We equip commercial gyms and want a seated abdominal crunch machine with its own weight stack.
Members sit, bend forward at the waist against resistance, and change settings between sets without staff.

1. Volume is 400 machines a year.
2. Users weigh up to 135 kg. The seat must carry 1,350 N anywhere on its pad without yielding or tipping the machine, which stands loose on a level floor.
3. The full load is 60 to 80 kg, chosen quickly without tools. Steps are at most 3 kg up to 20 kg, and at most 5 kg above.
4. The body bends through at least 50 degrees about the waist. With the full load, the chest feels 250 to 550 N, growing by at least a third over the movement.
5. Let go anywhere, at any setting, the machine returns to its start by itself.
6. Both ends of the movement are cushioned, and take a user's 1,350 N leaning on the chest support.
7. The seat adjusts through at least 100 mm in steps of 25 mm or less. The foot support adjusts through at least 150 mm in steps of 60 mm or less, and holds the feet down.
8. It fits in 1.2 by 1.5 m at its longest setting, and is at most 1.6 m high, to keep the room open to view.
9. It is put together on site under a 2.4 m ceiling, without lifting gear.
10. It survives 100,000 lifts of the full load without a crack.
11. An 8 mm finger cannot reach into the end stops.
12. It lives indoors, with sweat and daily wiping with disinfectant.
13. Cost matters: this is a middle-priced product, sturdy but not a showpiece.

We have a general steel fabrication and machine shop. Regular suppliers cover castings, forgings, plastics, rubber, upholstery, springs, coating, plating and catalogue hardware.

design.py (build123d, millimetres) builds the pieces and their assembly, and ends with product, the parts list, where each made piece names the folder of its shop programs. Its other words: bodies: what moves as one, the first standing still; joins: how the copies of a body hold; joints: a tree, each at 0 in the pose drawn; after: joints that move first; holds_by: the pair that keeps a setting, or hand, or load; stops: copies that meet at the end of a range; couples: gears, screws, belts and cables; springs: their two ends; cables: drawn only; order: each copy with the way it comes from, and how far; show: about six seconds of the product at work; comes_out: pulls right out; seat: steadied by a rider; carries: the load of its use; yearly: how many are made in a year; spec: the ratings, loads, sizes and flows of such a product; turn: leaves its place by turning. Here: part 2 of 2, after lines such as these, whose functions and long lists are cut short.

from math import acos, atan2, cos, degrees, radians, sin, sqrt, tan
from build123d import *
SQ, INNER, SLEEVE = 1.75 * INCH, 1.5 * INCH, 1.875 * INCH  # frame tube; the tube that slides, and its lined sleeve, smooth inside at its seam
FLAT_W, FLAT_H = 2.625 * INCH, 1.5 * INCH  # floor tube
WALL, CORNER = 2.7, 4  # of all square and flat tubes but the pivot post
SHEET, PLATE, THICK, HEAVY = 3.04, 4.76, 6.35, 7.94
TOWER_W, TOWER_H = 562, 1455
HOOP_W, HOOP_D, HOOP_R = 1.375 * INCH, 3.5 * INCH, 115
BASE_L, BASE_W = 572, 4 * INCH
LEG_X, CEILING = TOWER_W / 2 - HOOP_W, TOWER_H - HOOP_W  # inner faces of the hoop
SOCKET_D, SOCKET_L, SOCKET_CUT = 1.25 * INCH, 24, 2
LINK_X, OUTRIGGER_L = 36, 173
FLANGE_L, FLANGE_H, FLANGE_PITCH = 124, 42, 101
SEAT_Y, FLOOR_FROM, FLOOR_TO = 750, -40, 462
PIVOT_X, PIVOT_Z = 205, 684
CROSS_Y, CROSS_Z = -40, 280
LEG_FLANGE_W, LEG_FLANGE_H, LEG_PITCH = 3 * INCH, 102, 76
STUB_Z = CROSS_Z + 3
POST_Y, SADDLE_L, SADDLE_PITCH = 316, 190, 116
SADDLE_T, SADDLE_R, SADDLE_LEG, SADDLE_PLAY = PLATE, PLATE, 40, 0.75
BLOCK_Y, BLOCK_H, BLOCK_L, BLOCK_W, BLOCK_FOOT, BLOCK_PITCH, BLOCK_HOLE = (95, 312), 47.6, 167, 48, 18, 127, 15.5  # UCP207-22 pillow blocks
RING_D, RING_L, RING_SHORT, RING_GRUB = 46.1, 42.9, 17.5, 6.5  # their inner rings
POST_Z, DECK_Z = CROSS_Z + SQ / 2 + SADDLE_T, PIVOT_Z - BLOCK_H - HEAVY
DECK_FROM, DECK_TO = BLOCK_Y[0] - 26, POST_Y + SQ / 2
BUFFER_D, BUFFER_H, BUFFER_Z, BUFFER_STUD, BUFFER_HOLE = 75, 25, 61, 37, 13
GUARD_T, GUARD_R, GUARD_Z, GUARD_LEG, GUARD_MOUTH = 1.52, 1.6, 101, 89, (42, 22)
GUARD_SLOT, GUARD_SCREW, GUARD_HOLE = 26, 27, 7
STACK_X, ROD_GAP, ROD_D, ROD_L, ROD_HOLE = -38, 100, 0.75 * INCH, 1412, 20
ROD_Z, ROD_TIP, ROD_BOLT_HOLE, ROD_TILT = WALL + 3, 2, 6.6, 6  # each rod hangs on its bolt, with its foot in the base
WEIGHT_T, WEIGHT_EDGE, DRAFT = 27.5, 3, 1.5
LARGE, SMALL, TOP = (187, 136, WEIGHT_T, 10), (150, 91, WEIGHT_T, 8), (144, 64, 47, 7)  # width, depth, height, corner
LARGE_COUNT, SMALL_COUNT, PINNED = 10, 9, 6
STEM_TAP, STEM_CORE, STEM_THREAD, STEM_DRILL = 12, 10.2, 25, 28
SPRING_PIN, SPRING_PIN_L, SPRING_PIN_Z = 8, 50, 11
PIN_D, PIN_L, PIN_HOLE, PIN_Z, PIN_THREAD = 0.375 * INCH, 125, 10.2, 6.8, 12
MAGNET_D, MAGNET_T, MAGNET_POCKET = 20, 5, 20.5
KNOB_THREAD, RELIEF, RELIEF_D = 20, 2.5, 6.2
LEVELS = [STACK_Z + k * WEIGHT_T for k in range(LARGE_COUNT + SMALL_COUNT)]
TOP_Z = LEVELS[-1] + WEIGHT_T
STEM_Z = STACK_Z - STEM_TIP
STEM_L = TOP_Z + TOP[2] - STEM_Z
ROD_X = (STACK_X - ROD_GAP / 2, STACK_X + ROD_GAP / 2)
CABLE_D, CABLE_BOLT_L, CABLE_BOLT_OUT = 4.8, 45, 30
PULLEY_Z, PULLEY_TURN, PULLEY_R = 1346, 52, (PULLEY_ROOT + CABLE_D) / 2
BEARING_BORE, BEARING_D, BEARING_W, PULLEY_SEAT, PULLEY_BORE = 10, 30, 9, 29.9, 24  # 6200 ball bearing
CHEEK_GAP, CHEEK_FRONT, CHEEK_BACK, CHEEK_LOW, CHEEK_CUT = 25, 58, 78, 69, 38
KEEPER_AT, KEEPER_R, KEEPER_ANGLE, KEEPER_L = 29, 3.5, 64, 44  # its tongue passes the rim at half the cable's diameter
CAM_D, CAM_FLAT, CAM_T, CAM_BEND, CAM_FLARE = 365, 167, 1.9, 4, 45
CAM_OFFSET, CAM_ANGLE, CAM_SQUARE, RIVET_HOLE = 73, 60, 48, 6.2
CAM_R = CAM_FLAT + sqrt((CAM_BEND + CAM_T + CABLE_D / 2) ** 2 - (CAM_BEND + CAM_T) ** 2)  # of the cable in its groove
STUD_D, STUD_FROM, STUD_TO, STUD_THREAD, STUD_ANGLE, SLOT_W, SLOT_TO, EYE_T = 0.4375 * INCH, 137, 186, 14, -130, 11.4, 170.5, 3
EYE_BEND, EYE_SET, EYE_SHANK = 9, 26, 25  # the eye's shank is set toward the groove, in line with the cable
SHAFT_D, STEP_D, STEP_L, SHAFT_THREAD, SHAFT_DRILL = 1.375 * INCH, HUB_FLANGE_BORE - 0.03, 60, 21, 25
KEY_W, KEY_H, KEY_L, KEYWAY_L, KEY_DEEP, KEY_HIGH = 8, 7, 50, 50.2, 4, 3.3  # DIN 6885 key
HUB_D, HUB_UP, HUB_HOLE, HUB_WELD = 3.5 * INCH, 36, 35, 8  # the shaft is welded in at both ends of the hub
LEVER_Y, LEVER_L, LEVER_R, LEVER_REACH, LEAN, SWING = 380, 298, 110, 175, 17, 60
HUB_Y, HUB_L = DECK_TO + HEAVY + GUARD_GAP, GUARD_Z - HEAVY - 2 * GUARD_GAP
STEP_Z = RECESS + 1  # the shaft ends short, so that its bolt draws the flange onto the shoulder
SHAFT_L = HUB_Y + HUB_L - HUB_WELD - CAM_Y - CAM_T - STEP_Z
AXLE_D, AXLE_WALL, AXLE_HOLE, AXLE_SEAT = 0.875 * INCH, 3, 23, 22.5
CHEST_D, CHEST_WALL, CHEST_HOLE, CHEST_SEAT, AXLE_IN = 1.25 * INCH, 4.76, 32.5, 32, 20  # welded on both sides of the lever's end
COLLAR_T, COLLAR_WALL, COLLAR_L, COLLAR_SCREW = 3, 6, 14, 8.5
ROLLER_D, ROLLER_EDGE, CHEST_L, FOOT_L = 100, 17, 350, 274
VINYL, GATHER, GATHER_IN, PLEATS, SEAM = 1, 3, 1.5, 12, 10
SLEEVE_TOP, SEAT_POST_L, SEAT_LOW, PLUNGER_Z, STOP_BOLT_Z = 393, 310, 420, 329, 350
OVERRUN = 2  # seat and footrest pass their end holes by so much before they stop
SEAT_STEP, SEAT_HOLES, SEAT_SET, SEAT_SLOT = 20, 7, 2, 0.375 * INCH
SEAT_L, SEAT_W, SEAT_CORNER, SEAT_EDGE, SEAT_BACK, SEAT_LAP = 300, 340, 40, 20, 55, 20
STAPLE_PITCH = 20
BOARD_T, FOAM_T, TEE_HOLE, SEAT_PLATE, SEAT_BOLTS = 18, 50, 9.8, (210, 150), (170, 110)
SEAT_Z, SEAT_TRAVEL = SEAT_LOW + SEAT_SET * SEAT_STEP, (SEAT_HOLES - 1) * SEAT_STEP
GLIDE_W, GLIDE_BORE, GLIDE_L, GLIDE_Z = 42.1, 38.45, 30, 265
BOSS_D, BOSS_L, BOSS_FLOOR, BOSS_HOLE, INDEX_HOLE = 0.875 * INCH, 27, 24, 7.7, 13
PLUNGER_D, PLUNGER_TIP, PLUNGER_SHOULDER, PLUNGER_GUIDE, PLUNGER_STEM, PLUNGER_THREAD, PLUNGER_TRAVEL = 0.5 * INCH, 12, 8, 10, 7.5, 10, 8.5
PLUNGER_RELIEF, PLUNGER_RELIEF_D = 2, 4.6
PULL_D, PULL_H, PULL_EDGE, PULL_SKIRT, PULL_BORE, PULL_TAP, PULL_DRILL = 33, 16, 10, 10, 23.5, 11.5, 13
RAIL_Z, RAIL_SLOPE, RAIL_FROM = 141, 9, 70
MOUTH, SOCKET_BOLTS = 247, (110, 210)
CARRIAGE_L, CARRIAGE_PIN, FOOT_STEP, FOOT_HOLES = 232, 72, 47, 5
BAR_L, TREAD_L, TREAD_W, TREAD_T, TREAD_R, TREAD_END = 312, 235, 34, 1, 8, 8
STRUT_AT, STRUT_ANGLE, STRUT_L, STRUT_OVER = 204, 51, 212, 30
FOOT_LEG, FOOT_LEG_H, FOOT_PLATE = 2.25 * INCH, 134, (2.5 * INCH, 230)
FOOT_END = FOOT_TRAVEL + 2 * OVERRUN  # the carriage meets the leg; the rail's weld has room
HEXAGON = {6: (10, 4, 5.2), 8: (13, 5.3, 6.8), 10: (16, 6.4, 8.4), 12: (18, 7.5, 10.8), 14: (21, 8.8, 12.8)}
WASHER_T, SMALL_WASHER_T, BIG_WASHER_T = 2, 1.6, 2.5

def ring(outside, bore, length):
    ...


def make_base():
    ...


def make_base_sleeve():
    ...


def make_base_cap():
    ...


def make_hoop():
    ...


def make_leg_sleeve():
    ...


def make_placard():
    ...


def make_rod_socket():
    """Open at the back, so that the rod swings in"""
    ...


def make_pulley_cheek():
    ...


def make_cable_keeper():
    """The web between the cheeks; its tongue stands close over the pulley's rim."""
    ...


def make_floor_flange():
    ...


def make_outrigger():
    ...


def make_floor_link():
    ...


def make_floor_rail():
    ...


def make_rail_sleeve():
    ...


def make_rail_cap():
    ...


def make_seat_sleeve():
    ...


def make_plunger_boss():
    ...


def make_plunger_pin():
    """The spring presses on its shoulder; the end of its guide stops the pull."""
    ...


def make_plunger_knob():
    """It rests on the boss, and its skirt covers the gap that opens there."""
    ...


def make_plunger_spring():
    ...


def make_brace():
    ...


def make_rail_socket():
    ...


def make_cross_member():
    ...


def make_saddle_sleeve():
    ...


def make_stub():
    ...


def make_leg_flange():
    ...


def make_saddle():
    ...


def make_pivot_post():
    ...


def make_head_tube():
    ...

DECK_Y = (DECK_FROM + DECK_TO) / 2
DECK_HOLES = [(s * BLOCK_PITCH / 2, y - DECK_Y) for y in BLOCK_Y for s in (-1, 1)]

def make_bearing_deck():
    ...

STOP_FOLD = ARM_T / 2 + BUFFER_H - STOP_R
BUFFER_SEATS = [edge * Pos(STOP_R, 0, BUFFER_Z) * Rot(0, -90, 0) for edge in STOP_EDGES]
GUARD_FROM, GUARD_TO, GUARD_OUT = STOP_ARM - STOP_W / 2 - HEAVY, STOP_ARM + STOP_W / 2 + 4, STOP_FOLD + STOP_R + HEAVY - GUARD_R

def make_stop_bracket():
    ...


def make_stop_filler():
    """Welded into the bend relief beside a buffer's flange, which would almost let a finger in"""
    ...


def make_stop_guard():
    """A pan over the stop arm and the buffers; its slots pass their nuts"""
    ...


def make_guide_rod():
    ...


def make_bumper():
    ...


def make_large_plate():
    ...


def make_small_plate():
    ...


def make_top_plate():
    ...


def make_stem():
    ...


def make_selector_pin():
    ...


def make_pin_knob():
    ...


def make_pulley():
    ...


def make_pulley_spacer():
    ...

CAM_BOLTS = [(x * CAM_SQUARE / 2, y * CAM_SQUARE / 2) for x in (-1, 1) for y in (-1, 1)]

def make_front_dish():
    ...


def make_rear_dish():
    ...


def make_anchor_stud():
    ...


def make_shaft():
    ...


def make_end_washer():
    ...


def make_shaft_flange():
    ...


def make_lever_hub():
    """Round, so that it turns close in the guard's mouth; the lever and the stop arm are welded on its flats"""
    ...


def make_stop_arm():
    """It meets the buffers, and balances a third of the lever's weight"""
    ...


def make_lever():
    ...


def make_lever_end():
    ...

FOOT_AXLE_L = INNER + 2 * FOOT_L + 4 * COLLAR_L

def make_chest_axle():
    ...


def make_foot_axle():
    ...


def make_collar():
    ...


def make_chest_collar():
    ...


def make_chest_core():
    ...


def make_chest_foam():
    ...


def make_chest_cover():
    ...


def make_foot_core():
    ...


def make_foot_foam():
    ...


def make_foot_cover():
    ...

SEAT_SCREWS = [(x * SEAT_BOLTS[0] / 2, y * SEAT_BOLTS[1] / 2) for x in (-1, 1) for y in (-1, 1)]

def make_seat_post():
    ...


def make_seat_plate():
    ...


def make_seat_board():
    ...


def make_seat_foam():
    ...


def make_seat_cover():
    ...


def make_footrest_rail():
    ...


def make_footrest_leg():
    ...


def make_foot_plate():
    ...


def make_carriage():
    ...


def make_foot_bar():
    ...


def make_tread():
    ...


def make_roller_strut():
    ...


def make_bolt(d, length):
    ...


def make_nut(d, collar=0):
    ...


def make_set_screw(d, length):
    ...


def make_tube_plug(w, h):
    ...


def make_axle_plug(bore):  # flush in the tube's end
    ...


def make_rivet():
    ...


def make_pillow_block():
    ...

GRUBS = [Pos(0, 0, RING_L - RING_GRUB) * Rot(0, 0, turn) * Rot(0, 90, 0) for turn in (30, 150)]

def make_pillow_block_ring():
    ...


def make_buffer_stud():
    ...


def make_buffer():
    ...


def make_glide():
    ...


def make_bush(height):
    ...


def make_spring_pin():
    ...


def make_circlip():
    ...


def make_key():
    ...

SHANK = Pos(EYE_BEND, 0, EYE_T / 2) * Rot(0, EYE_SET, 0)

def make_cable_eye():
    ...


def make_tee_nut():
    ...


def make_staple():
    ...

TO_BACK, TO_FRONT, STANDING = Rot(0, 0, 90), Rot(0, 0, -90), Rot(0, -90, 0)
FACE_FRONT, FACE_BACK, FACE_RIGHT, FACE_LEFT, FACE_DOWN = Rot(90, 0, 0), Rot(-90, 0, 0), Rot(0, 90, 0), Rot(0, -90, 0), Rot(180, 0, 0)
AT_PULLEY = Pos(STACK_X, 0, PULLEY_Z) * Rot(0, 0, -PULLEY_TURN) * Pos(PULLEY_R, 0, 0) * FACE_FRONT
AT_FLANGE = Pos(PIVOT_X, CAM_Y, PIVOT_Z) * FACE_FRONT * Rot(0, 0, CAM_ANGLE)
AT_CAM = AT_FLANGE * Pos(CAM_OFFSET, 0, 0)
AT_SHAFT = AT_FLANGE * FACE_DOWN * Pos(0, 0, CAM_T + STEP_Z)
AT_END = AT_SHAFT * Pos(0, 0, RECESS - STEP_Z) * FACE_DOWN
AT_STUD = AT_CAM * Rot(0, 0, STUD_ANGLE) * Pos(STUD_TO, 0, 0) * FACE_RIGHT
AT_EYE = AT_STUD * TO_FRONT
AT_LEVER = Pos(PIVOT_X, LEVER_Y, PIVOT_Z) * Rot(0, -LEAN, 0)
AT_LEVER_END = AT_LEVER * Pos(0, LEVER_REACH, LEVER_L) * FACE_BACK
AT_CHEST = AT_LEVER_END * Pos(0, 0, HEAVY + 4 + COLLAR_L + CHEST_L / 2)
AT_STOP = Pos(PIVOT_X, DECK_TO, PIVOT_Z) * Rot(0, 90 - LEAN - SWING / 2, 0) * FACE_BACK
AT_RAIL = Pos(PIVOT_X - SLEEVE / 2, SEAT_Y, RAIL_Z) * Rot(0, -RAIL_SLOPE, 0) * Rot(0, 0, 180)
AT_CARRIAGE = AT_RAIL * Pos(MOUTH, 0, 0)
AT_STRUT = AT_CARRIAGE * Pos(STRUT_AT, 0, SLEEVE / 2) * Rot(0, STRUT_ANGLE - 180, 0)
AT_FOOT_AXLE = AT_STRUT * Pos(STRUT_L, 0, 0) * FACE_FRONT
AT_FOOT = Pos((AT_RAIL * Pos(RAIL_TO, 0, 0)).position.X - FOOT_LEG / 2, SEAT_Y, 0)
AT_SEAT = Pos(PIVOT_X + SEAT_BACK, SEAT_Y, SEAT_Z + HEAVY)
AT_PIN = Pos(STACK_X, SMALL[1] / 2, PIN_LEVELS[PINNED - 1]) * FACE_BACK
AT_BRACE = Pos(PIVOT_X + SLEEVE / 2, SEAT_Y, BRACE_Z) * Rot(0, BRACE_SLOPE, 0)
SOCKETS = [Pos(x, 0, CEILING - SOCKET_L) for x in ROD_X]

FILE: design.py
ROD_BACKS = [at * Pos(0, ROD_D / 2, SOCKET_L / 2) * FACE_BACK for at in SOCKETS]
ROD_HEADS = [SOCKETS[0] * Pos(0, -SOCKET_D / 2, SOCKET_L / 2) * FACE_FRONT, ROD_BACKS[1]]  # the pulley's bracket stands before the second

BARS = [AT_CARRIAGE * Pos(CARRIAGE_L - SQ / 2, 0, 0) * way * Pos(SLEEVE / 2, 0, 0) for way in (TO_BACK, TO_FRONT)]
TREADS = [bar * Rot(turn, 0, 0) * Pos(BAR_L - TREAD_END - TREAD_L / 2, 0, SQ / 2) for bar, side in zip(BARS, (-90, 90)) for turn in (0, side)]
BOSSES = [Pos(PIVOT_X - SLEEVE / 2, SEAT_Y, PLUNGER_Z) * FACE_LEFT, AT_CARRIAGE * Pos(CARRIAGE_PIN, 0, SLEEVE / 2)]
GLIDES = [Pos(PIVOT_X, SEAT_Y, SLEEVE_TOP) * FACE_RIGHT, Pos(PIVOT_X, SEAT_Y, GLIDE_Z) * TO_BACK * FACE_RIGHT, AT_CARRIAGE * FACE_DOWN, AT_CARRIAGE * Pos(CARRIAGE_L, 0, 0) * Rot(0, 180, 0)]
FOOT_ROLLERS = [AT_FOOT_AXLE * way * Pos(0, 0, INNER / 2 + COLLAR_L + FOOT_L / 2) for way in (Pos(), FACE_DOWN)]
COLLARS = [at * way * Pos(0, 0, length / 2) for at, length in zip([AT_CHEST, *FOOT_ROLLERS], (CHEST_L, FOOT_L, FOOT_L)) for way in (Rot(0, 180, 0), Pos())]
BLOCKS = [Pos(PIVOT_X, y, PIVOT_Z - BLOCK_H) for y in BLOCK_Y]
BLOCK_HEADS = [Pos(PIVOT_X + x, DECK_Y + y, DECK_Z + HEAVY + BLOCK_FOOT) for x, y in DECK_HOLES]
BLOCK_TAILS = [at * Pos(0, 0, -BLOCK_FOOT - HEAVY) * FACE_DOWN for at in BLOCK_HEADS]
RINGS = [at * Pos(0, RING_SHORT, BLOCK_H) * FACE_FRONT for at in BLOCKS]
BUFFERS = [AT_STOP * seat * FACE_DOWN for seat in BUFFER_SEATS]
GUARD_HEADS = [at * Pos(GUARD_SCREW, 0, HEAVY + GUARD_T) for at in BUFFERS]
FILLERS = [AT_STOP * Rot(0, 0, s * SWING / 2) * Pos(GUARD_FROM + HEAVY / 2, s * (GUARD_OUT + STOP_FOLD - HEAVY / 2) / 2) for s in (1, -1)]
STAPLE_R = SEAT_CORNER - SEAT_LAP / 2
STAPLES = [AT_SEAT * Rot(0, 0, 90 * k) * Pos(0, deep / 2 - SEAT_LAP / 2, -VINYL) * spot * FACE_DOWN for k, (long, deep) in enumerate(2 * [(SEAT_L, SEAT_W), (SEAT_W, SEAT_L)])
           for spot in [*GridLocations(STAPLE_PITCH, 0, (long - 2 * SEAT_CORNER) // STAPLE_PITCH + 1, 1),
                        Pos(long / 2 - SEAT_CORNER + STAPLE_R * sin(radians(45)), STAPLE_R * (cos(radians(45)) - 1), 0)]]  # the last holds the corner's pleat

# Through bolts, each with two washers and a lock nut: length, grip, the faces under their heads
BOLTS = {
    "Base bolt": (130, BASE_W + 2 * PLATE, [Pos(LINK_X + s * FLANGE_PITCH / 2, -BASE_W / 2 - PLATE, FLANGE_H / 2) * FACE_FRONT for s in (-1, 1)]),
    "Rail bolt": (90, FLAT_W + PLATE, [Pos(LINK_X + s * FLANGE_PITCH / 2, SEAT_Y - FLAT_W / 2 - PLATE, FLANGE_H / 2) * FACE_FRONT for s in (-1, 1)]),
    "Leg bolt": (60, HOOP_W + THICK, [Pos(TOWER_W / 2, 0, STUB_Z + s * LEG_PITCH / 2) * FACE_RIGHT for s in (-1, 1)]),
    "Saddle bolt": (75, SQ + 2 * (SADDLE_PLAY + SADDLE_T), [Pos(PIVOT_X + SQ / 2 + SADDLE_PLAY + SADDLE_T, POST_Y + s * SADDLE_PITCH / 2, CROSS_Z) * FACE_RIGHT for s in (-1, 1)]),
    "Socket bolt": (65, SQ, [AT_RAIL * Pos(x, SQ / 2, 0) * FACE_BACK for x in SOCKET_BOLTS]),  # drawn up, they pinch the socket's walls onto the rail
    "Pulley bolt": (50, CHEEK_GAP + 2 * SHEET, [AT_PULLEY * Pos(0, 0, CHEEK_GAP / 2 + SHEET)]),
}
HEADS = [at for _, _, heads in BOLTS.values() for at in heads]
TAILS = [at * Pos(0, 0, -grip) * FACE_DOWN for _, grip, heads in BOLTS.values() for at in heads]
CAM_HEADS = [AT_FLANGE * Pos(x, y, CAM_T) for x, y in CAM_BOLTS]
SEAT_HEADS = [AT_SEAT * Pos(x, y, -HEAVY) * FACE_DOWN for x, y in SEAT_SCREWS]
STOP_BOLT = Pos(PIVOT_X, SEAT_Y - SLEEVE / 2, STOP_BOLT_Z) * FACE_FRONT  # its lock nut is only snug, so that the post slides


def copies(piece, places, lift=0):
    return [at * Pos(0, 0, lift) * piece for at in places]


def bolts(name):
    length, _, heads = BOLTS[name]
    return copies(make_bolt(10, length), heads, WASHER_T)


if __name__ == "__main__":
    washer, small_nut = ring(20, 10.5, WASHER_T), make_nut(8, 2.4)
    assembly = Compound(children=[
        Pos(-BASE_L / 2, 0, FLAT_H / 2) * make_base(),  # Base-1
        *copies(make_base_sleeve(), BOLTS["Base bolt"][2], -PLATE - BASE_W),  # Base sleeve
        *copies(make_base_cap(), [Pos(0, 0, FLAT_H / 2) * way for way in (FACE_LEFT, FACE_RIGHT)], BASE_L / 2),  # Base cap
        Pos() * make_hoop(),  # Hoop-1
        *copies(make_leg_sleeve(), BOLTS["Leg bolt"][2], -HOOP_W),  # Leg sleeve
        Pos(LEG_X, SHEET / 2, CEILING) * FACE_FRONT * make_placard(),  # Placard-1
        *copies(make_rod_socket(), SOCKETS),  # Rod socket
        *copies(make_pulley_cheek(), [AT_PULLEY * Pos(0, 0, z) for z in (CHEEK_GAP / 2, -CHEEK_GAP / 2 - SHEET)]),  # Pulley cheek
        AT_PULLEY * Pos(-KEEPER_AT, CEILING - PULLEY_Z, 0) * Rot(90, 0, 180) * make_cable_keeper(),  # Cable keeper-1
        *copies(make_floor_flange(), [Pos(LINK_X, y, FLANGE_H / 2) * FACE_FRONT for y in (-BASE_W / 2, BASE_W / 2 + PLATE, SEAT_Y - FLAT_W / 2)]),  # Floor flange
        Pos(LINK_X, -BASE_W / 2 - PLATE, FLAT_H / 2) * TO_FRONT * make_outrigger(),  # Outrigger-1
        Pos(LINK_X, BASE_W / 2 + PLATE, FLAT_H / 2) * TO_BACK * make_floor_link(),  # Floor link-1
        Pos(FLOOR_FROM, SEAT_Y, FLAT_H / 2) * make_floor_rail(),  # Floor rail-1
        *copies(make_rail_sleeve(), BOLTS["Rail bolt"][2], -PLATE - FLAT_W),  # Rail sleeve

        *copies(make_rail_cap(), [Pos(x, SEAT_Y, FLAT_H / 2) * way for x, way in ((FLOOR_FROM, FACE_LEFT), (FLOOR_TO, FACE_RIGHT))]),  # Rail cap
        Pos(PIVOT_X, SEAT_Y, FLAT_H) * STANDING * make_seat_sleeve(),  # Seat sleeve-1
        *copies(make_plunger_boss(), BOSSES),  # Plunger boss
        *copies(make_glide(), GLIDES),  # Glide
        AT_BRACE * make_brace(),  # Brace-1
        AT_RAIL * make_rail_socket(),  # Rail socket-1
        Pos(PIVOT_X, CROSS_Y, CROSS_Z) * TO_BACK * make_cross_member(),  # Cross member-1
        *copies(make_saddle_sleeve(), BOLTS["Saddle bolt"][2], -SADDLE_T - SADDLE_PLAY - SQ),  # Saddle sleeve
        Pos(PIVOT_X + SQ / 2, 0, STUB_Z) * make_stub(),  # Stub-1

        Pos(LEG_X, 0, STUB_Z) * FACE_LEFT * make_leg_flange(),  # Leg flange-1
        Pos(PIVOT_X, POST_Y, POST_Z) * FACE_DOWN * make_saddle(),  # Saddle-1
        Pos(PIVOT_X, POST_Y, POST_Z) * STANDING * make_pivot_post(),  # Pivot post-1
        Pos(PIVOT_X, DECK_FROM, DECK_Z - SQ / 2) * TO_BACK * make_head_tube(),  # Head tube-1
        Pos(PIVOT_X, DECK_Y, DECK_Z) * make_bearing_deck(),  # Bearing deck-1
        AT_STOP * make_stop_bracket(),  # Stop bracket-1
        *copies(make_stop_filler(), FILLERS),  # Stop filler
        AT_STOP * Pos(0, 0, GUARD_Z + GUARD_T) * FACE_DOWN * make_stop_guard(),  # Stop guard-1
        *copies(make_guide_rod(), [Pos(x, 0, ROD_Z) for x in ROD_X]),  # Guide rod
        *copies(make_bumper(), [Pos(x, 0, FLAT_H) for x in ROD_X]),  # Bumper
        *copies(make_large_plate(), [Pos(STACK_X, 0, z) for z in LEVELS[:LARGE_COUNT]]),  # Large plate
        *copies(make_small_plate(), [Pos(STACK_X, 0, z) for z in LEVELS[LARGE_COUNT:]]),  # Small plate
        Pos(STACK_X, 0, TOP_Z) * make_top_plate(),  # Top plate-1
        *copies(make_bush(WEIGHT_T), [Pos(x, 0, z) for z in LEVELS for x in ROD_X], WEIGHT_T),  # Plate bush
        *copies(make_bush(TOP[2]), [Pos(x, 0, TOP_Z) for x in ROD_X], TOP[2]),  # Top bush
        Pos(STACK_X, 0, STEM_Z) * make_stem(),  # Stem-1
        Pos(STACK_X, -SPRING_PIN_L / 2, TOP_Z + SPRING_PIN_Z) * FACE_FRONT * make_spring_pin(),  # Spring pin-1
        Pos(STACK_X, 0, STEM_Z + STEM_L) * make_nut(12),  # Jam nut-1
        Pos(STACK_X, 0, STEM_Z + STEM_L + CABLE_BOLT_OUT) * make_bolt(12, CABLE_BOLT_L),  # Cable bolt-1
        AT_PIN * Pos(0, 0, MAGNET_T) * make_selector_pin(),  # Selector pin-1
        AT_PIN * make_pin_knob(),  # Pin knob-1
        AT_PIN * ring(MAGNET_D, 10, MAGNET_T),  # Magnet-1
        AT_PULLEY * make_pulley(),  # Pulley-1
        AT_PULLEY * Pos(0, 0, -BEARING_W / 2) * ring(BEARING_D, 16.5, BEARING_W),  # Bearing outer ring-1
        AT_PULLEY * Pos(0, 0, -BEARING_W / 2) * ring(16.4, BEARING_BORE, BEARING_W),  # Bearing inner ring-1
        AT_PULLEY * Pos(0, 0, BEARING_W / 2) * make_circlip(),  # Circlip-1
        *copies(make_pulley_spacer(), [AT_PULLEY, AT_PULLEY * FACE_DOWN], BEARING_W / 2),  # Pulley spacer
        AT_CAM * make_front_dish(),  # Front dish-1
        AT_CAM * FACE_DOWN * make_rear_dish(),  # Rear dish-1
        AT_CAM * Pos(0, 0, CAM_T) * make_rivet(),  # Cam rivet-1
        AT_STUD * make_anchor_stud(),  # Anchor stud-1
        AT_EYE * make_cable_eye(),  # Cable eye-1
        AT_SHAFT * Pos(0, 0, -STEP_Z) * make_shaft_flange(),  # Shaft flange-1
        AT_SHAFT * make_shaft(),  # Shaft-1
        AT_END * make_end_washer(),  # End washer-1
        AT_END * Pos(0, 0, THICK) * make_bolt(8, 25),  # End bolt-1
        *copies(make_pillow_block(), BLOCKS),  # Pillow block
        *copies(make_pillow_block_ring(), RINGS),  # Pillow block ring
        *copies(make_set_screw(8, 8), [at * grub for at in RINGS for grub in GRUBS], SHAFT_D / 2 + 8),  # Grub screw
        AT_SHAFT * Pos(STEP_D / 2 - KEY_DEEP, 0, STEP_L / 2) * FACE_RIGHT * make_key(),  # Key-1
        AT_LEVER * Pos(0, HUB_Y - LEVER_Y, 0) * FACE_BACK * make_lever_hub(),  # Lever hub-1
        AT_LEVER * Pos(0, DECK_TO + BUFFER_Z - LEVER_Y, -HUB_UP) * make_stop_arm(),  # Stop arm-1
        AT_LEVER * make_lever(),  # Lever-1
        AT_LEVER_END * make_lever_end(),  # Lever end-1
        AT_LEVER_END * Pos(0, 0, HEAVY - AXLE_IN) * make_chest_axle(),  # Chest axle-1
        AT_CHEST * make_chest_core(),  # Chest core-1
        AT_CHEST * make_chest_foam(),  # Chest foam-1
        AT_CHEST * make_chest_cover(),  # Chest cover-1
        *copies(make_buffer_stud(), BUFFERS),  # Buffer stud
        *copies(make_buffer(), BUFFERS),  # Buffer
        Pos(PIVOT_X, SEAT_Y, SEAT_Z - SEAT_POST_L) * STANDING * make_seat_post(),  # Seat post-1
        AT_SEAT * Pos(0, 0, -HEAVY) * make_seat_plate(),  # Seat plate-1
        AT_SEAT * make_seat_board(),  # Seat board-1
        AT_SEAT * Pos(0, 0, BOARD_T) * make_seat_foam(),  # Seat foam-1
        AT_SEAT * make_seat_cover(),  # Seat cover-1
        *copies(make_tee_nut(), [AT_SEAT * Pos(x, y, BOARD_T) for x, y in SEAT_SCREWS]),  # Tee nut
        *copies(make_staple(), STAPLES),  # Staple
        *copies(ring(16, 8.4, SMALL_WASHER_T), SEAT_HEADS),  # Seat washer
        *copies(make_bolt(8, 25), SEAT_HEADS, SMALL_WASHER_T),  # Seat bolt
        STOP_BOLT * make_bolt(8, 60),  # Stop bolt-1
        *copies(make_plunger_spring(), BOSSES, PLUNGER_SHOULDER),  # Plunger spring
        *copies(make_plunger_pin(), BOSSES),  # Plunger pin
        *copies(make_plunger_knob(), BOSSES, BOSS_L),  # Plunger knob
        AT_RAIL * Pos(RAIL_FROM, 0, 0) * make_footrest_rail(),  # Footrest rail-1
        AT_FOOT * Pos(0, 0, PLATE) * STANDING * make_footrest_leg(),  # Footrest leg-1
        AT_FOOT * make_foot_plate(),  # Foot plate-1
        AT_CARRIAGE * make_carriage(),  # Carriage-1
        *copies(make_foot_bar(), BARS),  # Foot bar
        *copies(make_tread(), TREADS),  # Tread
        AT_STRUT * make_roller_strut(),  # Roller strut-1
        AT_FOOT_AXLE * Pos(0, 0, -FOOT_AXLE_L / 2) * make_foot_axle(),  # Foot axle-1
        *copies(make_foot_core(), FOOT_ROLLERS),  # Foot core
        *copies(make_foot_foam(), FOOT_ROLLERS),  # Foot foam
        *copies(make_foot_cover(), FOOT_ROLLERS),  # Foot cover
        *copies(make_chest_collar(), COLLARS[:2]),  # Chest collar
        *copies(make_collar(), COLLARS[2:]),  # Collar
        *copies(make_set_screw(5, 6), [at * Pos(0, d / 2, COLLAR_SCREW) * FACE_BACK for at, d in zip(COLLARS, 2 * [CHEST_D] + 4 * [AXLE_D])], 6),  # Collar screw
        *copies(make_tube_plug(SQ, SQ), [Pos(PIVOT_X, CROSS_Y, CROSS_Z) * FACE_FRONT, Pos(PIVOT_X, DECK_FROM, DECK_Z - SQ / 2) * FACE_FRONT, *[bar * Pos(BAR_L, 0, 0) * FACE_RIGHT for bar in BARS]]),  # Frame plug
        Pos(LINK_X, -BASE_W / 2 - PLATE - OUTRIGGER_L, FLAT_H / 2) * TO_FRONT * FACE_RIGHT * make_tube_plug(FLAT_W, FLAT_H),  # Outrigger plug-1
        AT_FOOT * Pos(0, 0, PLATE + FOOT_LEG_H) * make_tube_plug(FOOT_LEG, FOOT_LEG),  # Leg plug-1
        AT_STRUT * Pos(STRUT_L + STRUT_OVER, 0, 0) * FACE_RIGHT * make_tube_plug(INNER, INNER),  # Strut plug-1
        COLLARS[1] * Pos(0, 0, COLLAR_L) * make_axle_plug(CHEST_D - 2 * CHEST_WALL),  # Chest plug-1
        *copies(make_axle_plug(AXLE_D - 2 * AXLE_WALL), COLLARS[3::2], COLLAR_L),  # Axle plug
        *copies(make_bolt(6, 35), ROD_HEADS),  # Rod screw
        ROD_BACKS[0] * make_nut(6, 1.8),  # Rod nut-1
        *bolts("Base bolt"),  # Base bolt
        *bolts("Rail bolt"),  # Rail bolt
        *bolts("Leg bolt"),  # Leg bolt
        *bolts("Saddle bolt"),  # Saddle bolt
        *bolts("Socket bolt"),  # Socket bolt
        *bolts("Pulley bolt"),  # Pulley bolt
        *copies(make_bolt(14, 55), BLOCK_HEADS, BIG_WASHER_T),  # Bearing bolt
        *copies(ring(28, 15, BIG_WASHER_T), BLOCK_HEADS + BLOCK_TAILS),  # Bearing washer
        *copies(make_nut(14, 4.2), BLOCK_TAILS, BIG_WASHER_T),  # Bearing nut
        *copies(washer, HEADS),  # Head washer
        *copies(washer, TAILS),  # Nut washer
        *copies(make_nut(10, 3), TAILS, WASHER_T),  # Lock nut
        *copies(washer, CAM_HEADS),  # Cam washer
        *copies(make_bolt(10, 20), CAM_HEADS, WASHER_T),  # Cam bolt
        *copies(ring(24, 13, BIG_WASHER_T), BUFFERS, HEAVY),  # Buffer washer
        *copies(make_nut(12, 3.6), BUFFERS, HEAVY + BIG_WASHER_T),  # Buffer nut
        *copies(make_bolt(6, 8), GUARD_HEADS),  # Guard screw
        AT_STUD * Pos(0, 0, EYE_T) * small_nut,  # Anchor nut-1
        STOP_BOLT * FACE_DOWN * Pos(0, 0, SLEEVE) * small_nut,  # Stop nut-1
    ])


def each(name, first, last=None):
    """Names of copies: 1 to first, or first to last."""
    return [f"{name}-{k}" for k in (range(first, last + 1) if last else range(1, first + 1))]


def made(material, finish, *names, **more):
    return {name: {"folder": name.lower().replace(" ", "_"), "material": material, "finish": finish, **more} for name in names}


def unit(name, material, finish, **more):
    return {"bought": name, "material": material, "finish": finish, **more}


def thread(male, d, pitch, start, end):
    return [{"male": male, "d": d, "pitch": pitch, "from": [0, 0, start], "to": [0, 0, end]}]


def point(at):
    return list(at.position)


def way(at, direction=(0, 0, 1)):
    return list((at * Pos(*direction)).position - at.position)


def put(names, direction=(0, 0, 1), travel=60):
    return {"put": [names] if isinstance(names, str) else names, "from": list(direction), "travel": travel}


def group(name, first, *steps):
    return {"group": name, "steps": [{"put": [first]}, *steps]}


def fasten(name, aside=None):
    """The steps for one kind of through bolt; where room is short, its nut comes in from the side."""
    length, _, heads = BOLTS[name]
    first, out = HEADS.index(heads[0]) + 1, Vector(way(heads[0]))
    numbers = first, first + len(heads) - 1
    tails = [each(piece, *numbers) for piece in ("Nut washer", "Lock nut")]
    return [put(each("Head washer", *numbers), out, 10), put(each(name, len(heads)), out, length + 5),
            *[{"put": tail, "path": [-18 * out, aside]} if aside else put(tail, -out, 20) for tail in tails]]

def roller(name, k, collars, first, plug, length):
    """The steps for the k-th roller of its name, onto its axle; first is the number of its inner collar's screw."""
    out = way(COLLARS[first])
    steps = [group(f"{name} roller {k}", f"{name} core-{k}", put(f"{name} foam-{k}", out, length + 10), put(f"{name} cover-{k}", out, length + 10))]
    for piece in (f"{collars}-{2 * k - 1}", f"@{name} roller {k}", f"{collars}-{2 * k}"):
        steps.append(put(piece, out, length + 2 * COLLAR_L + 10))
    return steps + [put(each("Collar screw", first, first + 1), way(COLLARS[first], (0, 1, 0)), 15), put(f"{plug}-{k}", out, 20)]


def pull_pin(k):
    """The steps for one pull pin, in through the sleeve's far wall."""
    out = Vector(way(BOSSES[k - 1]))
    return [put(f"Plunger spring-{k}", -out, 90), put(f"Plunger pin-{k}", -out, 90), put(f"Plunger knob-{k}", out, 25)]


def pulled(k):
    return {"aside": {f"Plunger {piece}-{k}": way(BOSSES[k - 1], PLUNGER_TRAVEL * Z) for piece in ("pin", "knob")}}


def wrapped(body, centre, radius, angles):
    """Points of the cable as it runs anticlockwise round a wheel."""
    spots = [centre * Rot(0, 0, angle) * Pos(radius, 0, 0) for angle in angles]
    return [[body, point(at), way(at, (0, 1, 0))] for at in spots]


def cable_wound(turn):
    """The cable's length from the pulley to a mark on the cam, with the lever turned so far."""
    centre = (AT_FLANGE * Rot(0, 0, turn) * Pos(CAM_OFFSET, 0, 0)).position
    reach = (AT_PULLEY * Pos(PULLEY_R, 0, 0)).position - centre
    leaves = atan2(reach.Z, reach.X) + acos(CAM_R / reach.length)
    return sqrt(reach.length ** 2 - CAM_R ** 2) + CAM_R * (radians(turn) - leaves)


RISE = cable_wound(SWING) - cable_wound(0)
SEAT_RANGE = [SEAT_LOW - SEAT_Z - OVERRUN, SEAT_LOW - SEAT_Z + SEAT_TRAVEL + OVERRUN]

REPETITION = [{"move": {"crunch": SWING, "pulley": degrees(RISE / PULLEY_R)}, "seconds": 1.1}, {"move": {"crunch": 0, "pulley": 0}, "seconds": 1.1}]
USER, STACK, PAD = 1350, 700, 490  # newtons: on the seat, in the cable, at the chest roller
X, Y, Z = Vector(1, 0, 0), Vector(0, 1, 0), Vector(0, 0, 1)
STEEL, STRONG, WHITE, BLUE = "mild steel S235", "structural steel S355", "white paint", "#2f6197 plastic"
WEIGHTS = each("Large plate", LARGE_COUNT) + each("Small plate", SMALL_COUNT)
PILLOW_BLOCK = "pillow block UCP207-22, shaft 1 3/8 inch, 47.6 high, bolts 127 apart"
BUFFER = "rubber buffer with stud 75 x 25, M12 x 37, 270 kg"

# MIG fillets; the cam's dishes are spot welded to each other, and the sleeves' welds are dressed flush
WELDS = {
    "Base-1": ["Hoop-1", *each("Base cap", 2), *each("Base sleeve", 2)],
    "Hoop-1": ["Placard-1", *each("Leg sleeve", 2), *each("Rod socket", 2), *each("Pulley cheek", 2)],
    "Cable keeper-1": ["Hoop-1", *each("Pulley cheek", 2)],
    "Outrigger-1": ["Floor flange-1"],
    "Floor link-1": each("Floor flange", 2, 3),
    "Floor rail-1": ["Seat sleeve-1", "Brace-1", *each("Rail cap", 2), *each("Rail sleeve", 2)],
    "Seat sleeve-1": ["Plunger boss-1", "Brace-1", "Rail socket-1", "Cross member-1"],
    "Stub-1": ["Cross member-1", "Leg flange-1"],
    "Cross member-1": each("Saddle sleeve", 2),
    "Pivot post-1": ["Saddle-1", "Head tube-1", "Bearing deck-1", "Stop bracket-1"],
    "Bearing deck-1": ["Head tube-1", "Stop bracket-1"],
    "Stop bracket-1": each("Stop filler", 2),
    "Front dish-1": ["Rear dish-1", "Anchor stud-1"],
    "Rear dish-1": ["Anchor stud-1"],
    "Lever hub-1": ["Shaft-1", "Stop arm-1"],
    "Lever-1": ["Lever hub-1", "Lever end-1"],
    "Lever end-1": ["Chest axle-1"],
    "Seat post-1": ["Seat plate-1"],
    "Footrest leg-1": ["Footrest rail-1", "Foot plate-1"],
    "Carriage-1": [*each("Foot bar", 2), "Roller strut-1", "Plunger boss-2"],
}

product = {
    "name": "Seated abdominal machine with weight stack",
    "yearly": 400,
    "pieces": {
        **made(STEEL, WHITE, "Base", "Base sleeve", "Base cap", "Hoop", "Leg sleeve", "Placard", "Rod socket", "Pulley cheek", "Cable keeper", "Floor flange", "Outrigger", "Floor link",
               "Floor rail", "Rail sleeve", "Rail cap", "Seat sleeve", "Plunger boss", "Brace", "Rail socket", "Cross member", "Saddle sleeve", "Stub", "Leg flange", "Saddle", "Pivot post",
               "Head tube", "Bearing deck", "Shaft flange", "Lever hub", "Stop arm", "Lever", "Carriage", "Foot bar", "Roller strut"),
        **made(STEEL, "chrome", "Seat post", "Footrest rail", "Footrest leg", "Foot plate"),
        **made(STRONG, "chrome", "Seat plate", "Foot axle"),
        **made(STRONG, WHITE, "Lever end", "Chest axle", "Stop bracket", "Stop filler"),
        **made(STRONG, "chrome", "Shaft", threads=thread(False, 8, 1.25, 0, SHAFT_THREAD)),  # sizes are over the chrome; masked at its welds
        **made(STRONG, "zinc steel", "End washer"),
        **made("steel DC01", WHITE, "Front dish", "Rear dish", "Stop guard"),
        **made("steel C45", "chrome", "Guide rod"),
        **made(STRONG, WHITE, "Anchor stud", threads=thread(True, 8, 1.25, RELIEF, STUD_THREAD)),
        **made("steel C45", "zinc steel", "Stem", threads=thread(False, STEM_TAP, 1.75, STEM_L, STEM_L - STEM_THREAD)),
        **made("steel C45", "zinc steel", "Selector pin", threads=thread(True, 8, 1.25, RELIEF, PIN_THREAD)),
        **made("steel C45", "zinc steel", "Plunger pin", threads=thread(True, 6, 1, BOSS_L + PLUNGER_RELIEF, BOSS_L + PLUNGER_THREAD)),
        **made("spring steel", "zinc steel", "Plunger spring"),
        **made("free-cutting steel 11SMnPb30", "zinc steel", "Pulley spacer"),
        **made("cast iron", "black paint", "Large plate", "Small plate", "Top plate"),
        **made("free-cutting steel 11SMnPb30", "chrome", "Collar", "Chest collar"),
        **made("aluminium 6061-T6", "anodised aluminium", "Pin knob", threads=thread(False, 8, 1.25, MAGNET_T, KNOB_THREAD)),
        **made("acetal (POM)", "black plastic", "Pulley"),
        **made("acetal (POM)", "black plastic", "Plunger knob", threads=thread(False, 6, 1, 0, PULL_TAP)),
        **made("PVC", "grey plastic", "Chest core", "Foot core"),
        **made("rubber", "black rubber", "Bumper", "Tread"),
        **made("foam", "grey foam", "Chest foam", "Foot foam", "Seat foam"),
        **made("PVC", BLUE, "Chest cover", "Foot cover", set=True),  # soft upholstery vinyl
        **made("fabric", BLUE, "Seat cover"),  # vinyl on a knitted backing
        **made("plywood", "plywood", "Seat board"),
        **{name: {"bought": f"ISO4017 M10x{length}"} for name, (length, _, _) in BOLTS.items()},
        **{name: {"bought": "ISO7089 M10"} for name in ("Head washer", "Nut washer", "Cam washer")},
        **{name: {"bought": "ISO7040 M8"} for name in ("Anchor nut", "Stop nut")},
        "Lock nut": {"bought": "ISO7040 M10"},
        "Jam nut": {"bought": "ISO4032 M12"},
        "Bearing bolt": {"bought": "ISO4017 M14x55"},
        "Bearing washer": {"bought": "ISO7089 M14"},
        "Bearing nut": {"bought": "ISO7040 M14"},
        "Buffer washer": {"bought": "ISO7089 M12"},
        "Buffer nut": {"bought": "ISO7040 M12"},
        "Rod nut": {"bought": "ISO7040 M6"},
        # Cam, end, guard, rod and seat bolts, set screws and the threads of all knobs are fitted with thread lock
        "End bolt": {"bought": "ISO4017 M8x25"},
        "Cam bolt": {"bought": "ISO4017 M10x20"},
        "Seat bolt": {"bought": "ISO4017 M8x25"},
        "Seat washer": {"bought": "ISO7089 M8"},
        "Stop bolt": {"bought": "ISO4017 M8x60"},
        "Rod screw": {"bought": "ISO4017 M6x35"},
        "Guard screw": {"bought": "ISO4017 M6x8"},
        "Collar screw": {"bought": "ISO4026 M5x6"},
        "Cam rivet": {"bought": "RIVET 6x3.8", "finish": WHITE},
        "Bearing outer ring": {"bought": "BEARING 6200"},
        "Bearing inner ring": {"bought": "BEARING 6200"},
        "Circlip": unit("bore circlip DIN 472 30 x 1.2, groove 31.4 x 1.3", "spring steel", "blackened spring steel", grams=1.95),
        "Pillow block": unit(PILLOW_BLOCK, "cast iron", "black paint", grams=1384),
        "Pillow block ring": unit(PILLOW_BLOCK, "bearing steel 100Cr6", "bright steel", grams=216,
                                  threads=[{"male": False, "d": 8, "pitch": 1.25, "from": point(at * Pos(0, 0, 17)), "to": point(at * Pos(0, 0, 23))} for at in GRUBS]),
        "Grub screw": {"bought": "ISO4026 M8x8"},  # they come fitted in the pillow blocks
        "Key": unit("parallel key DIN6885 A 8 x 7 x 50, steel C45", "steel C45", "bright steel"),
        "Spring pin": unit("slotted spring pin ISO 8752 8 x 50, heavy duty, 42.76 kN", "spring steel", "oiled spring steel"),
        "Plate bush": unit("snap-in weight plate bush for a 19.05 rod, hole 23, grip 23.5", "acetal (POM)", "black plastic"),
        "Top bush": unit("snap-in weight plate bush for a 19.05 rod, hole 23, grip 43", "acetal (POM)", "black plastic"),
        "Cable bolt": unit("swage bolt M12 x 45 for 4.8 coated rope", "steel", "blackened steel", threads=thread(True, 12, 1.75, 0, -CABLE_BOLT_L)),
        "Cable eye": unit("cranked swage eye 8.4 for 4.8 coated rope", "steel", "zinc steel"),
        "Magnet": unit("ring magnet 20 x 10 x 5, magnetised along, neodymium", "neodymium magnet", "nickel", grams=8.84),
        "Buffer stud": unit(BUFFER, "zinc steel", "zinc steel", threads=thread(True, 12, 1.75, 0, BUFFER_STUD)),
        "Buffer": unit(BUFFER, "rubber", "black rubber"),
        "Glide": unit("snap-in glide sleeve, 1.5 inch square tube in 1.875 inch, 30 long", "acetal (POM)", "black plastic"),
        "Tee nut": unit("drive-in tee nut M8, barrel 9.8 x 13.5", "mild steel", "zinc steel", threads=thread(False, 8, 1.25, -13.5, 1.5)),
        "Staple": unit("staple 80/10, crown 12.8 x leg 10, upholstery", "zinc steel", "zinc steel"),
        "Axle plug": unit("flush ribbed plug for round tube 7/8 inch", "polyethylene", "black plastic"),
        "Chest plug": unit("flush ribbed plug for round tube 1 1/4 inch", "polyethylene", "black plastic"),
        **{name: unit(f"ribbed plug for tube {size} inch", "polyethylene", "black plastic")
           for name, size in (("Frame plug", "1.75 x 1.75"), ("Outrigger plug", "2.625 x 1.5"), ("Leg plug", "2.25 x 2.25"), ("Strut plug", "1.5 x 1.5"))},
    },
    "bodies": {
        "frame": ["Base-1"],
        "lever": ["Lever-1", "Lever hub-1", "Stop arm-1", "Lever end-1", "Chest axle-1", "Chest plug-1", "Chest core-1", "Chest foam-1", "Chest cover-1", *each("Chest collar", 2), *each("Collar screw", 2),
                  "Shaft-1", "Key-1", "Shaft flange-1", "End washer-1", "End bolt-1", *each("Pillow block ring", 2), *each("Grub screw", 4),
                  "Front dish-1", "Rear dish-1", "Cam rivet-1", "Anchor stud-1", "Cable eye-1", "Anchor nut-1", *each("Cam washer", 4), *each("Cam bolt", 4)],
        "pulley": ["Pulley-1", "Bearing outer ring-1", "Circlip-1"],
        # As pinned here; the pin picks up any number of plates, after about 2 mm of lost motion
        "load": ["Top plate-1", *each("Top bush", 2), "Stem-1", "Spring pin-1", "Jam nut-1", "Cable bolt-1", *WEIGHTS[-PINNED:],
                 *each("Plate bush", 2 * (len(WEIGHTS) - PINNED) + 1, 2 * len(WEIGHTS))],
        "selector": ["Selector pin-1", "Pin knob-1", "Magnet-1"],
        "seat": ["Seat post-1", "Seat plate-1", "Seat board-1", "Seat foam-1", "Seat cover-1", *each("Tee nut", 4), *each("Staple", len(STAPLES)), *each("Seat washer", 4), *each("Seat bolt", 4)],
        "seat plunger": ["Plunger pin-1", "Plunger knob-1"],
        "footrest": ["Carriage-1", *each("Foot bar", 2), *each("Tread", 4), *each("Frame plug", 3, 4), "Roller strut-1", "Strut plug-1", "Plunger boss-2", "Plunger spring-2", *each("Glide", 3, 4),
                     "Foot axle-1", *each("Axle plug", 2), *each("Foot core", 2), *each("Foot foam", 2), *each("Foot cover", 2), *each("Collar", 4), *each("Collar screw", 3, 6)],
        "footrest plunger": ["Plunger pin-2", "Plunger knob-2"],
    },
    "joins": [
        *[[a, b, "weld"] for a, others in WELDS.items() for b in others],
        *[[f"Plate bush-{2 * k + side}", plate, "snap"] for k, plate in enumerate(WEIGHTS) for side in (1, 2)],
        *[[bush, "Top plate-1", "snap"] for bush in each("Top bush", 2)],
        *[[upper, lower, "rests"] for lower, upper in zip(WEIGHTS, WEIGHTS[1:]) if upper != WEIGHTS[-PINNED]],
        *[[WEIGHTS[0], bumper, "rests"] for bumper in each("Bumper", 2)],
        ["Spring pin-1", "Top plate-1", "press"], ["Spring pin-1", "Stem-1", "press"],
        ["Magnet-1", "Pin knob-1", "glue"],
        ["Bearing outer ring-1", "Pulley-1", "press"], ["Circlip-1", "Pulley-1", "snap"],
        *[[nut, "Seat board-1", "press"] for nut in each("Tee nut", 4)],  # their prongs hold them
        ["Seat foam-1", "Seat board-1", "glue"],
        *[[f"{name} {layer}-{k}", f"{name} core-{k}", "glue"] for name, k in (("Chest", 1), ("Foot", 1), ("Foot", 2)) for layer in ("foam", "cover")],
        *[[f"Tread-{k + 1}", f"Foot bar-{k // 2 + 1}", "glue"] for k in range(4)],
        *[[plug, pipe, "press"] for plug, pipe in zip([*each("Frame plug", 4), "Outrigger plug-1", "Leg plug-1", "Strut plug-1", "Chest plug-1", *each("Axle plug", 2)],
                                                      ["Cross member-1", "Head tube-1", *each("Foot bar", 2), "Outrigger-1", "Footrest leg-1", "Roller strut-1", "Chest axle-1", *2 * ["Foot axle-1"]])],
        *[[glide, sleeve, "snap"] for glide, sleeve in zip(each("Glide", 4), 2 * ["Seat sleeve-1"] + 2 * ["Carriage-1"])],
    ],
    "joints": [
        {"name": "crunch", "type": "hinge", "on": "frame", "moves": "lever", "at": point(AT_LEVER), "axis": [0, -1, 0], "range": [0, SWING], "holds_by": "hand"},
        {"name": "lift", "type": "slide", "on": "frame", "moves": "load", "at": [STACK_X, 0, TOP_Z], "axis": [0, 0, 1], "range": [0, RISE]},  # as far as the cam lifts it; the rods are longer
        {"name": "pulley", "type": "hinge", "on": "frame", "moves": "pulley", "at": point(AT_PULLEY), "axis": way(AT_PULLEY, (0, 0, -1))},  # the cable turns it
        {"name": "select", "type": "slide", "on": "load", "moves": "selector", "at": point(AT_PIN), "axis": [0, 1, 0], "range": [0, PIN_L + 5], "comes_out": True},  # its magnet keeps it in
        {"name": "seat pin", "type": "slide", "on": "frame", "moves": "seat plunger", "at": point(BOSSES[0]), "axis": way(BOSSES[0]), "range": [0, PLUNGER_TRAVEL]},
        {"name": "seat", "type": "slide", "on": "frame", "moves": "seat", "at": [PIVOT_X, SEAT_Y, PLUNGER_Z], "axis": [0, 0, 1],
         "range": SEAT_RANGE, "after": {"seat pin": PLUNGER_TRAVEL}, "holds_by": ["Plunger pin-1", "Seat post-1"]},
        {"name": "footrest", "type": "slide", "on": "frame", "moves": "footrest", "at": point(AT_CARRIAGE), "axis": way(AT_RAIL, X),
         "range": [-OVERRUN, FOOT_END], "after": {"footrest pin": PLUNGER_TRAVEL}, "holds_by": ["Plunger pin-2", "Footrest rail-1"]},
        {"name": "footrest pin", "type": "slide", "on": "footrest", "moves": "footrest plunger", "at": point(BOSSES[1]), "axis": way(BOSSES[1]), "range": [0, PLUNGER_TRAVEL]},
    ],
    "stops": [
        {"joint": "crunch", "at": 0, "between": ["Stop arm-1", "Buffer-1"]},
        {"joint": "crunch", "at": SWING, "between": ["Stop arm-1", "Buffer-2"]},
        {"joint": "seat", "at": SEAT_RANGE[0], "between": ["Seat post-1", "Stop bolt-1"]},
        {"joint": "seat", "at": SEAT_RANGE[1], "between": ["Seat post-1", "Stop bolt-1"]},
        {"joint": "footrest", "at": -OVERRUN, "between": ["Carriage-1", "Rail socket-1"]},
        {"joint": "footrest", "at": FOOT_END, "between": ["Carriage-1", "Footrest leg-1"]},
        *[{"joint": joint, "at": at, "between": [f"Plunger {piece}-{k}", f"Plunger boss-{k}"]}
          for k, joint in enumerate(("seat pin", "footrest pin"), 1) for at, piece in ((0, "knob"), (PLUNGER_TRAVEL, "pin"))],
    ],
    "springs": [{"copy": f"Plunger spring-{k}", "from": [fixed, point(at * Pos(0, 0, BOSS_FLOOR))], "to": [pin, point(at * Pos(0, 0, PLUNGER_SHOULDER))]}
                for k, at, fixed, pin in zip((1, 2), BOSSES, ("frame", "footrest"), ("seat plunger", "footrest plunger"))],
    "couples": [{"follows": "lift", "drive": "crunch", "ratio": RISE / SWING, "cable": True}],  # the mean of 2.3 rising to 3.7 mm a degree
    "cables": [{"d": CABLE_D, "finish": "black plastic", "through": [
        ["load", [STACK_X, 0, STEM_Z + STEM_L + CABLE_BOLT_OUT + HEXAGON[12][1]], [0, 0, 1]],
        *wrapped("frame", AT_PULLEY * Rot(0, 180, 0), PULLEY_R, (0, 45, 90, 135, 176)),
        *wrapped("lever", AT_CAM, CAM_R, range(124, 205, 20)),
        ["lever", point(AT_EYE * SHANK * Pos(EYE_SHANK, 0, 0)), way(AT_EYE * SHANK, -X)]]}],
    "order": [
        {"put": ["Base-1"]}, put(each("Base sleeve", 2), Y, 110), put("Base cap-1", -X), put("Base cap-2", X), put("Hoop-1"), put(each("Leg sleeve", 2), X), put(each("Rod socket", 2), -Z), put("Placard-1", -Z, 150),
        group("bracket", "Cable keeper-1", put("Pulley cheek-1", way(AT_PULLEY)), put("Pulley cheek-2", way(AT_PULLEY, -Z))), put("@bracket", -Z, 160),
        group("outrigger", "Outrigger-1", put("Floor flange-1", Y), put("Outrigger plug-1", -Y)), put("@outrigger", -Y),
        group("link", "Floor link-1", put("Floor flange-2", -Y), put("Floor flange-3", Y)), put("@link", Y), *fasten("Base bolt"),
        group("seat frame", "Floor rail-1", put(each("Rail sleeve", 2), Y, 80), put("Rail cap-1", -X), put("Rail cap-2", X), put("Seat sleeve-1"), put("Brace-1", X + Z), put("Rail socket-1", -X), put("Plunger boss-1", -X),
              group("cross member", "Stub-1", put("Leg flange-1", X), put("Cross member-1", -X), put(each("Saddle sleeve", 2), -X)), put("@cross member", -Y), put("Frame plug-1", -Y),
              put("Glide-2", Z, 170), put("Glide-1"), *pull_pin(1)),
        put("@seat frame", Y, 900), *fasten("Rail bolt"), *fasten("Leg bolt"),
        group("pivot post", "Pivot post-1", put("Saddle-1", -Z), put("Head tube-1", -Y), put("Bearing deck-1"), put("Stop bracket-1", Y), put(each("Stop filler", 2), Y), put("Frame plug-2", -Y)),
        put("@pivot post"), *fasten("Saddle bolt"),
        group("pulley", "Pulley-1", put(["Bearing outer ring-1", "Bearing inner ring-1"], way(AT_PULLEY)), put("Circlip-1", way(AT_PULLEY)),
              put("Pulley spacer-1", way(AT_PULLEY)), put("Pulley spacer-2", way(AT_PULLEY, -Z))),
        put("@pulley", -Z, 150), *fasten("Pulley bolt", -100 * Z),  # with the cable laid in its groove
        # The rods stand in the base and lean back; the plates slide down them one by one, and all is swung upright. Here they go in as one
        *[group(plate.replace("-", " "), plate, put(each("Plate bush", 2 * k + 1, 2 * k + 2))) for k, plate in enumerate(WEIGHTS)],
        group("top plate", "Top plate-1", put(each("Top bush", 2)), put("Stem-1", -Z), put("Spring pin-1", Y, 70)),
        {"group": "stack", "steps": [{"put": each("Guide rod", 2)}, put(each("Bumper", 2), Z, ROD_L), *[put("@" + plate.replace("-", " "), Z, ROD_L) for plate in [*WEIGHTS, "top plate"]]]},
        {"put": ["@stack"], "turn": {"at": [STACK_X, ROD_D / 2, FLAT_H - WALL / 2], "axis": [-1, 0, 0], "angle": ROD_TILT}, "path": [way(Rot(-ROD_TILT, 0, 0), 50 * Z), [0, 150, 0]]},
        put("Rod screw-1", -Y, 40), put("Rod nut-1", Y, 20), put("Rod screw-2", Y, 40),
        group("cable bolt", "Cable bolt-1", put("Jam nut-1", -Z)), put("@cable bolt"),
        group("selector", "Pin knob-1", put("Magnet-1", -Y), put("Selector pin-1", -Y)), put("@selector", Y, 150),
        put(["Pillow block-1", "Pillow block ring-1"]), put(["Pillow block-2", "Pillow block ring-2"]),
        put(each("Bearing washer", 4), Z, 10), put(each("Bearing bolt", 4)), put(each("Bearing washer", 5, 8), -Z, 30), put(each("Bearing nut", 4), -Z, 30),
        *[step for k, at in enumerate(BUFFERS, 1)
          for step in (put([f"Buffer stud-{k}", f"Buffer-{k}"], way(at, -Z), 45), put(f"Buffer washer-{k}", way(at), 35), put(f"Buffer nut-{k}", way(at), 35))],
        group("lever end", "Lever end-1", put("Chest axle-1", Y)),
        group("lever", "Lever hub-1", put("Shaft-1", -Y, 100), put("Stop arm-1", way(AT_LEVER, -Z)), put("Lever-1", way(AT_LEVER)), put("@lever end", Y)), put("@lever", Y, SHAFT_L),
        *[{"put": [f"Grub screw-{k}", f"Grub screw-{k + 2}"], "path": [way(RINGS[0] * grub, 6.5 * Z), [0, -15, 0]]} for k, grub in enumerate(GRUBS, 1)],
        put("Stop guard-1", Y, 110), *[put(f"Guard screw-{k}", way(at), 15) for k, at in enumerate(GUARD_HEADS, 1)],
        *roller("Chest", 1, "Chest collar", 1, "Chest plug", CHEST_L),
        put("Key-1", way(AT_SHAFT, X), 10), put("Shaft flange-1", -Y, 80), put("End washer-1", -Y), put("End bolt-1", -Y),
        group("cam", "Rear dish-1", put("Anchor stud-1", -Y), put("Front dish-1", -Y), put("Cam rivet-1", -Y)), put("@cam", -Y), put(each("Cam washer", 4), -Y), put(each("Cam bolt", 4), -Y),
        put("Cable eye-1", way(AT_STUD)), put("Anchor nut-1", way(AT_STUD)),

        group("carriage", "Carriage-1", put("Foot bar-1", -Y), put("Foot bar-2", Y), put("Roller strut-1"), put("Plunger boss-2"),
              put("Frame plug-3", -Y), put("Frame plug-4", Y), put("Strut plug-1", way(AT_STRUT, X)), *[put(f"Tread-{k}", way(at)) for k, at in enumerate(TREADS, 1)],
              put("Glide-3", way(AT_RAIL, -X)), put("Glide-4", way(AT_RAIL, X)), *pull_pin(2)),
        group("rail", "Footrest rail-1", put("Footrest leg-1", -X), put("Foot plate-1", -Z), put("Leg plug-1")),
        group("footrest", "@carriage", {**put("@rail", way(AT_RAIL, X), 450), **pulled(2)}),
        put("@footrest", way(AT_RAIL, X), 200), *fasten("Socket bolt"),
        put("Foot axle-1", Y, FOOT_AXLE_L), *roller("Foot", 1, "Collar", 3, "Axle plug", FOOT_L), *roller("Foot", 2, "Collar", 5, "Axle plug", FOOT_L),
        group("pad", "Seat board-1", put(each("Tee nut", 4)), put("Seat foam-1"), put("Seat cover-1", Z, 100), put(each("Staple", len(STAPLES)), -Z, 20)),
        group("seat", "Seat post-1", put("Seat plate-1"), put("@pad"), put(each("Seat washer", 4), -Z), put(each("Seat bolt", 4), -Z)), {**put("@seat", Z, 280), **pulled(1)},
        put("Stop bolt-1", -Y, 70), put("Stop nut-1", Y, 20),
    ],
    "show": [
        *REPETITION,
        {"move": {"seat pin": PLUNGER_TRAVEL, "footrest pin": PLUNGER_TRAVEL}, "seconds": 0.3},
        {"move": {"seat": 2 * SEAT_STEP, "footrest": 2 * FOOT_STEP, "select": PIN_L}, "seconds": 0.9},
        {"move": {"seat pin": 0, "footrest pin": 0, "select": 0}, "seconds": 0.6},
        *REPETITION,
    ],

    "carries": [{"on": ["Seat cover-1"], "newtons": USER}],
    "spec": {
        "size": [None, None, TOWER_H],
        "work": [{"drive": "crunch", "by": "foot", "out": "lift", "travel": 180, "newtons": STACK}],
        "loads": [
            {"on": "Seat cover-1", "newtons": USER},
            {"on": "Chest cover-1", "newtons": PAD, "way": way(AT_LEVER, -X), "at": point(AT_CHEST)},
            {"on": "Pulley-1", "newtons": 2 * STACK},
            *[{"on": cover, "newtons": PAD / 2, "way": [0, 0, 1]} for cover in each("Foot cover", 2)],
        ],
    },
}
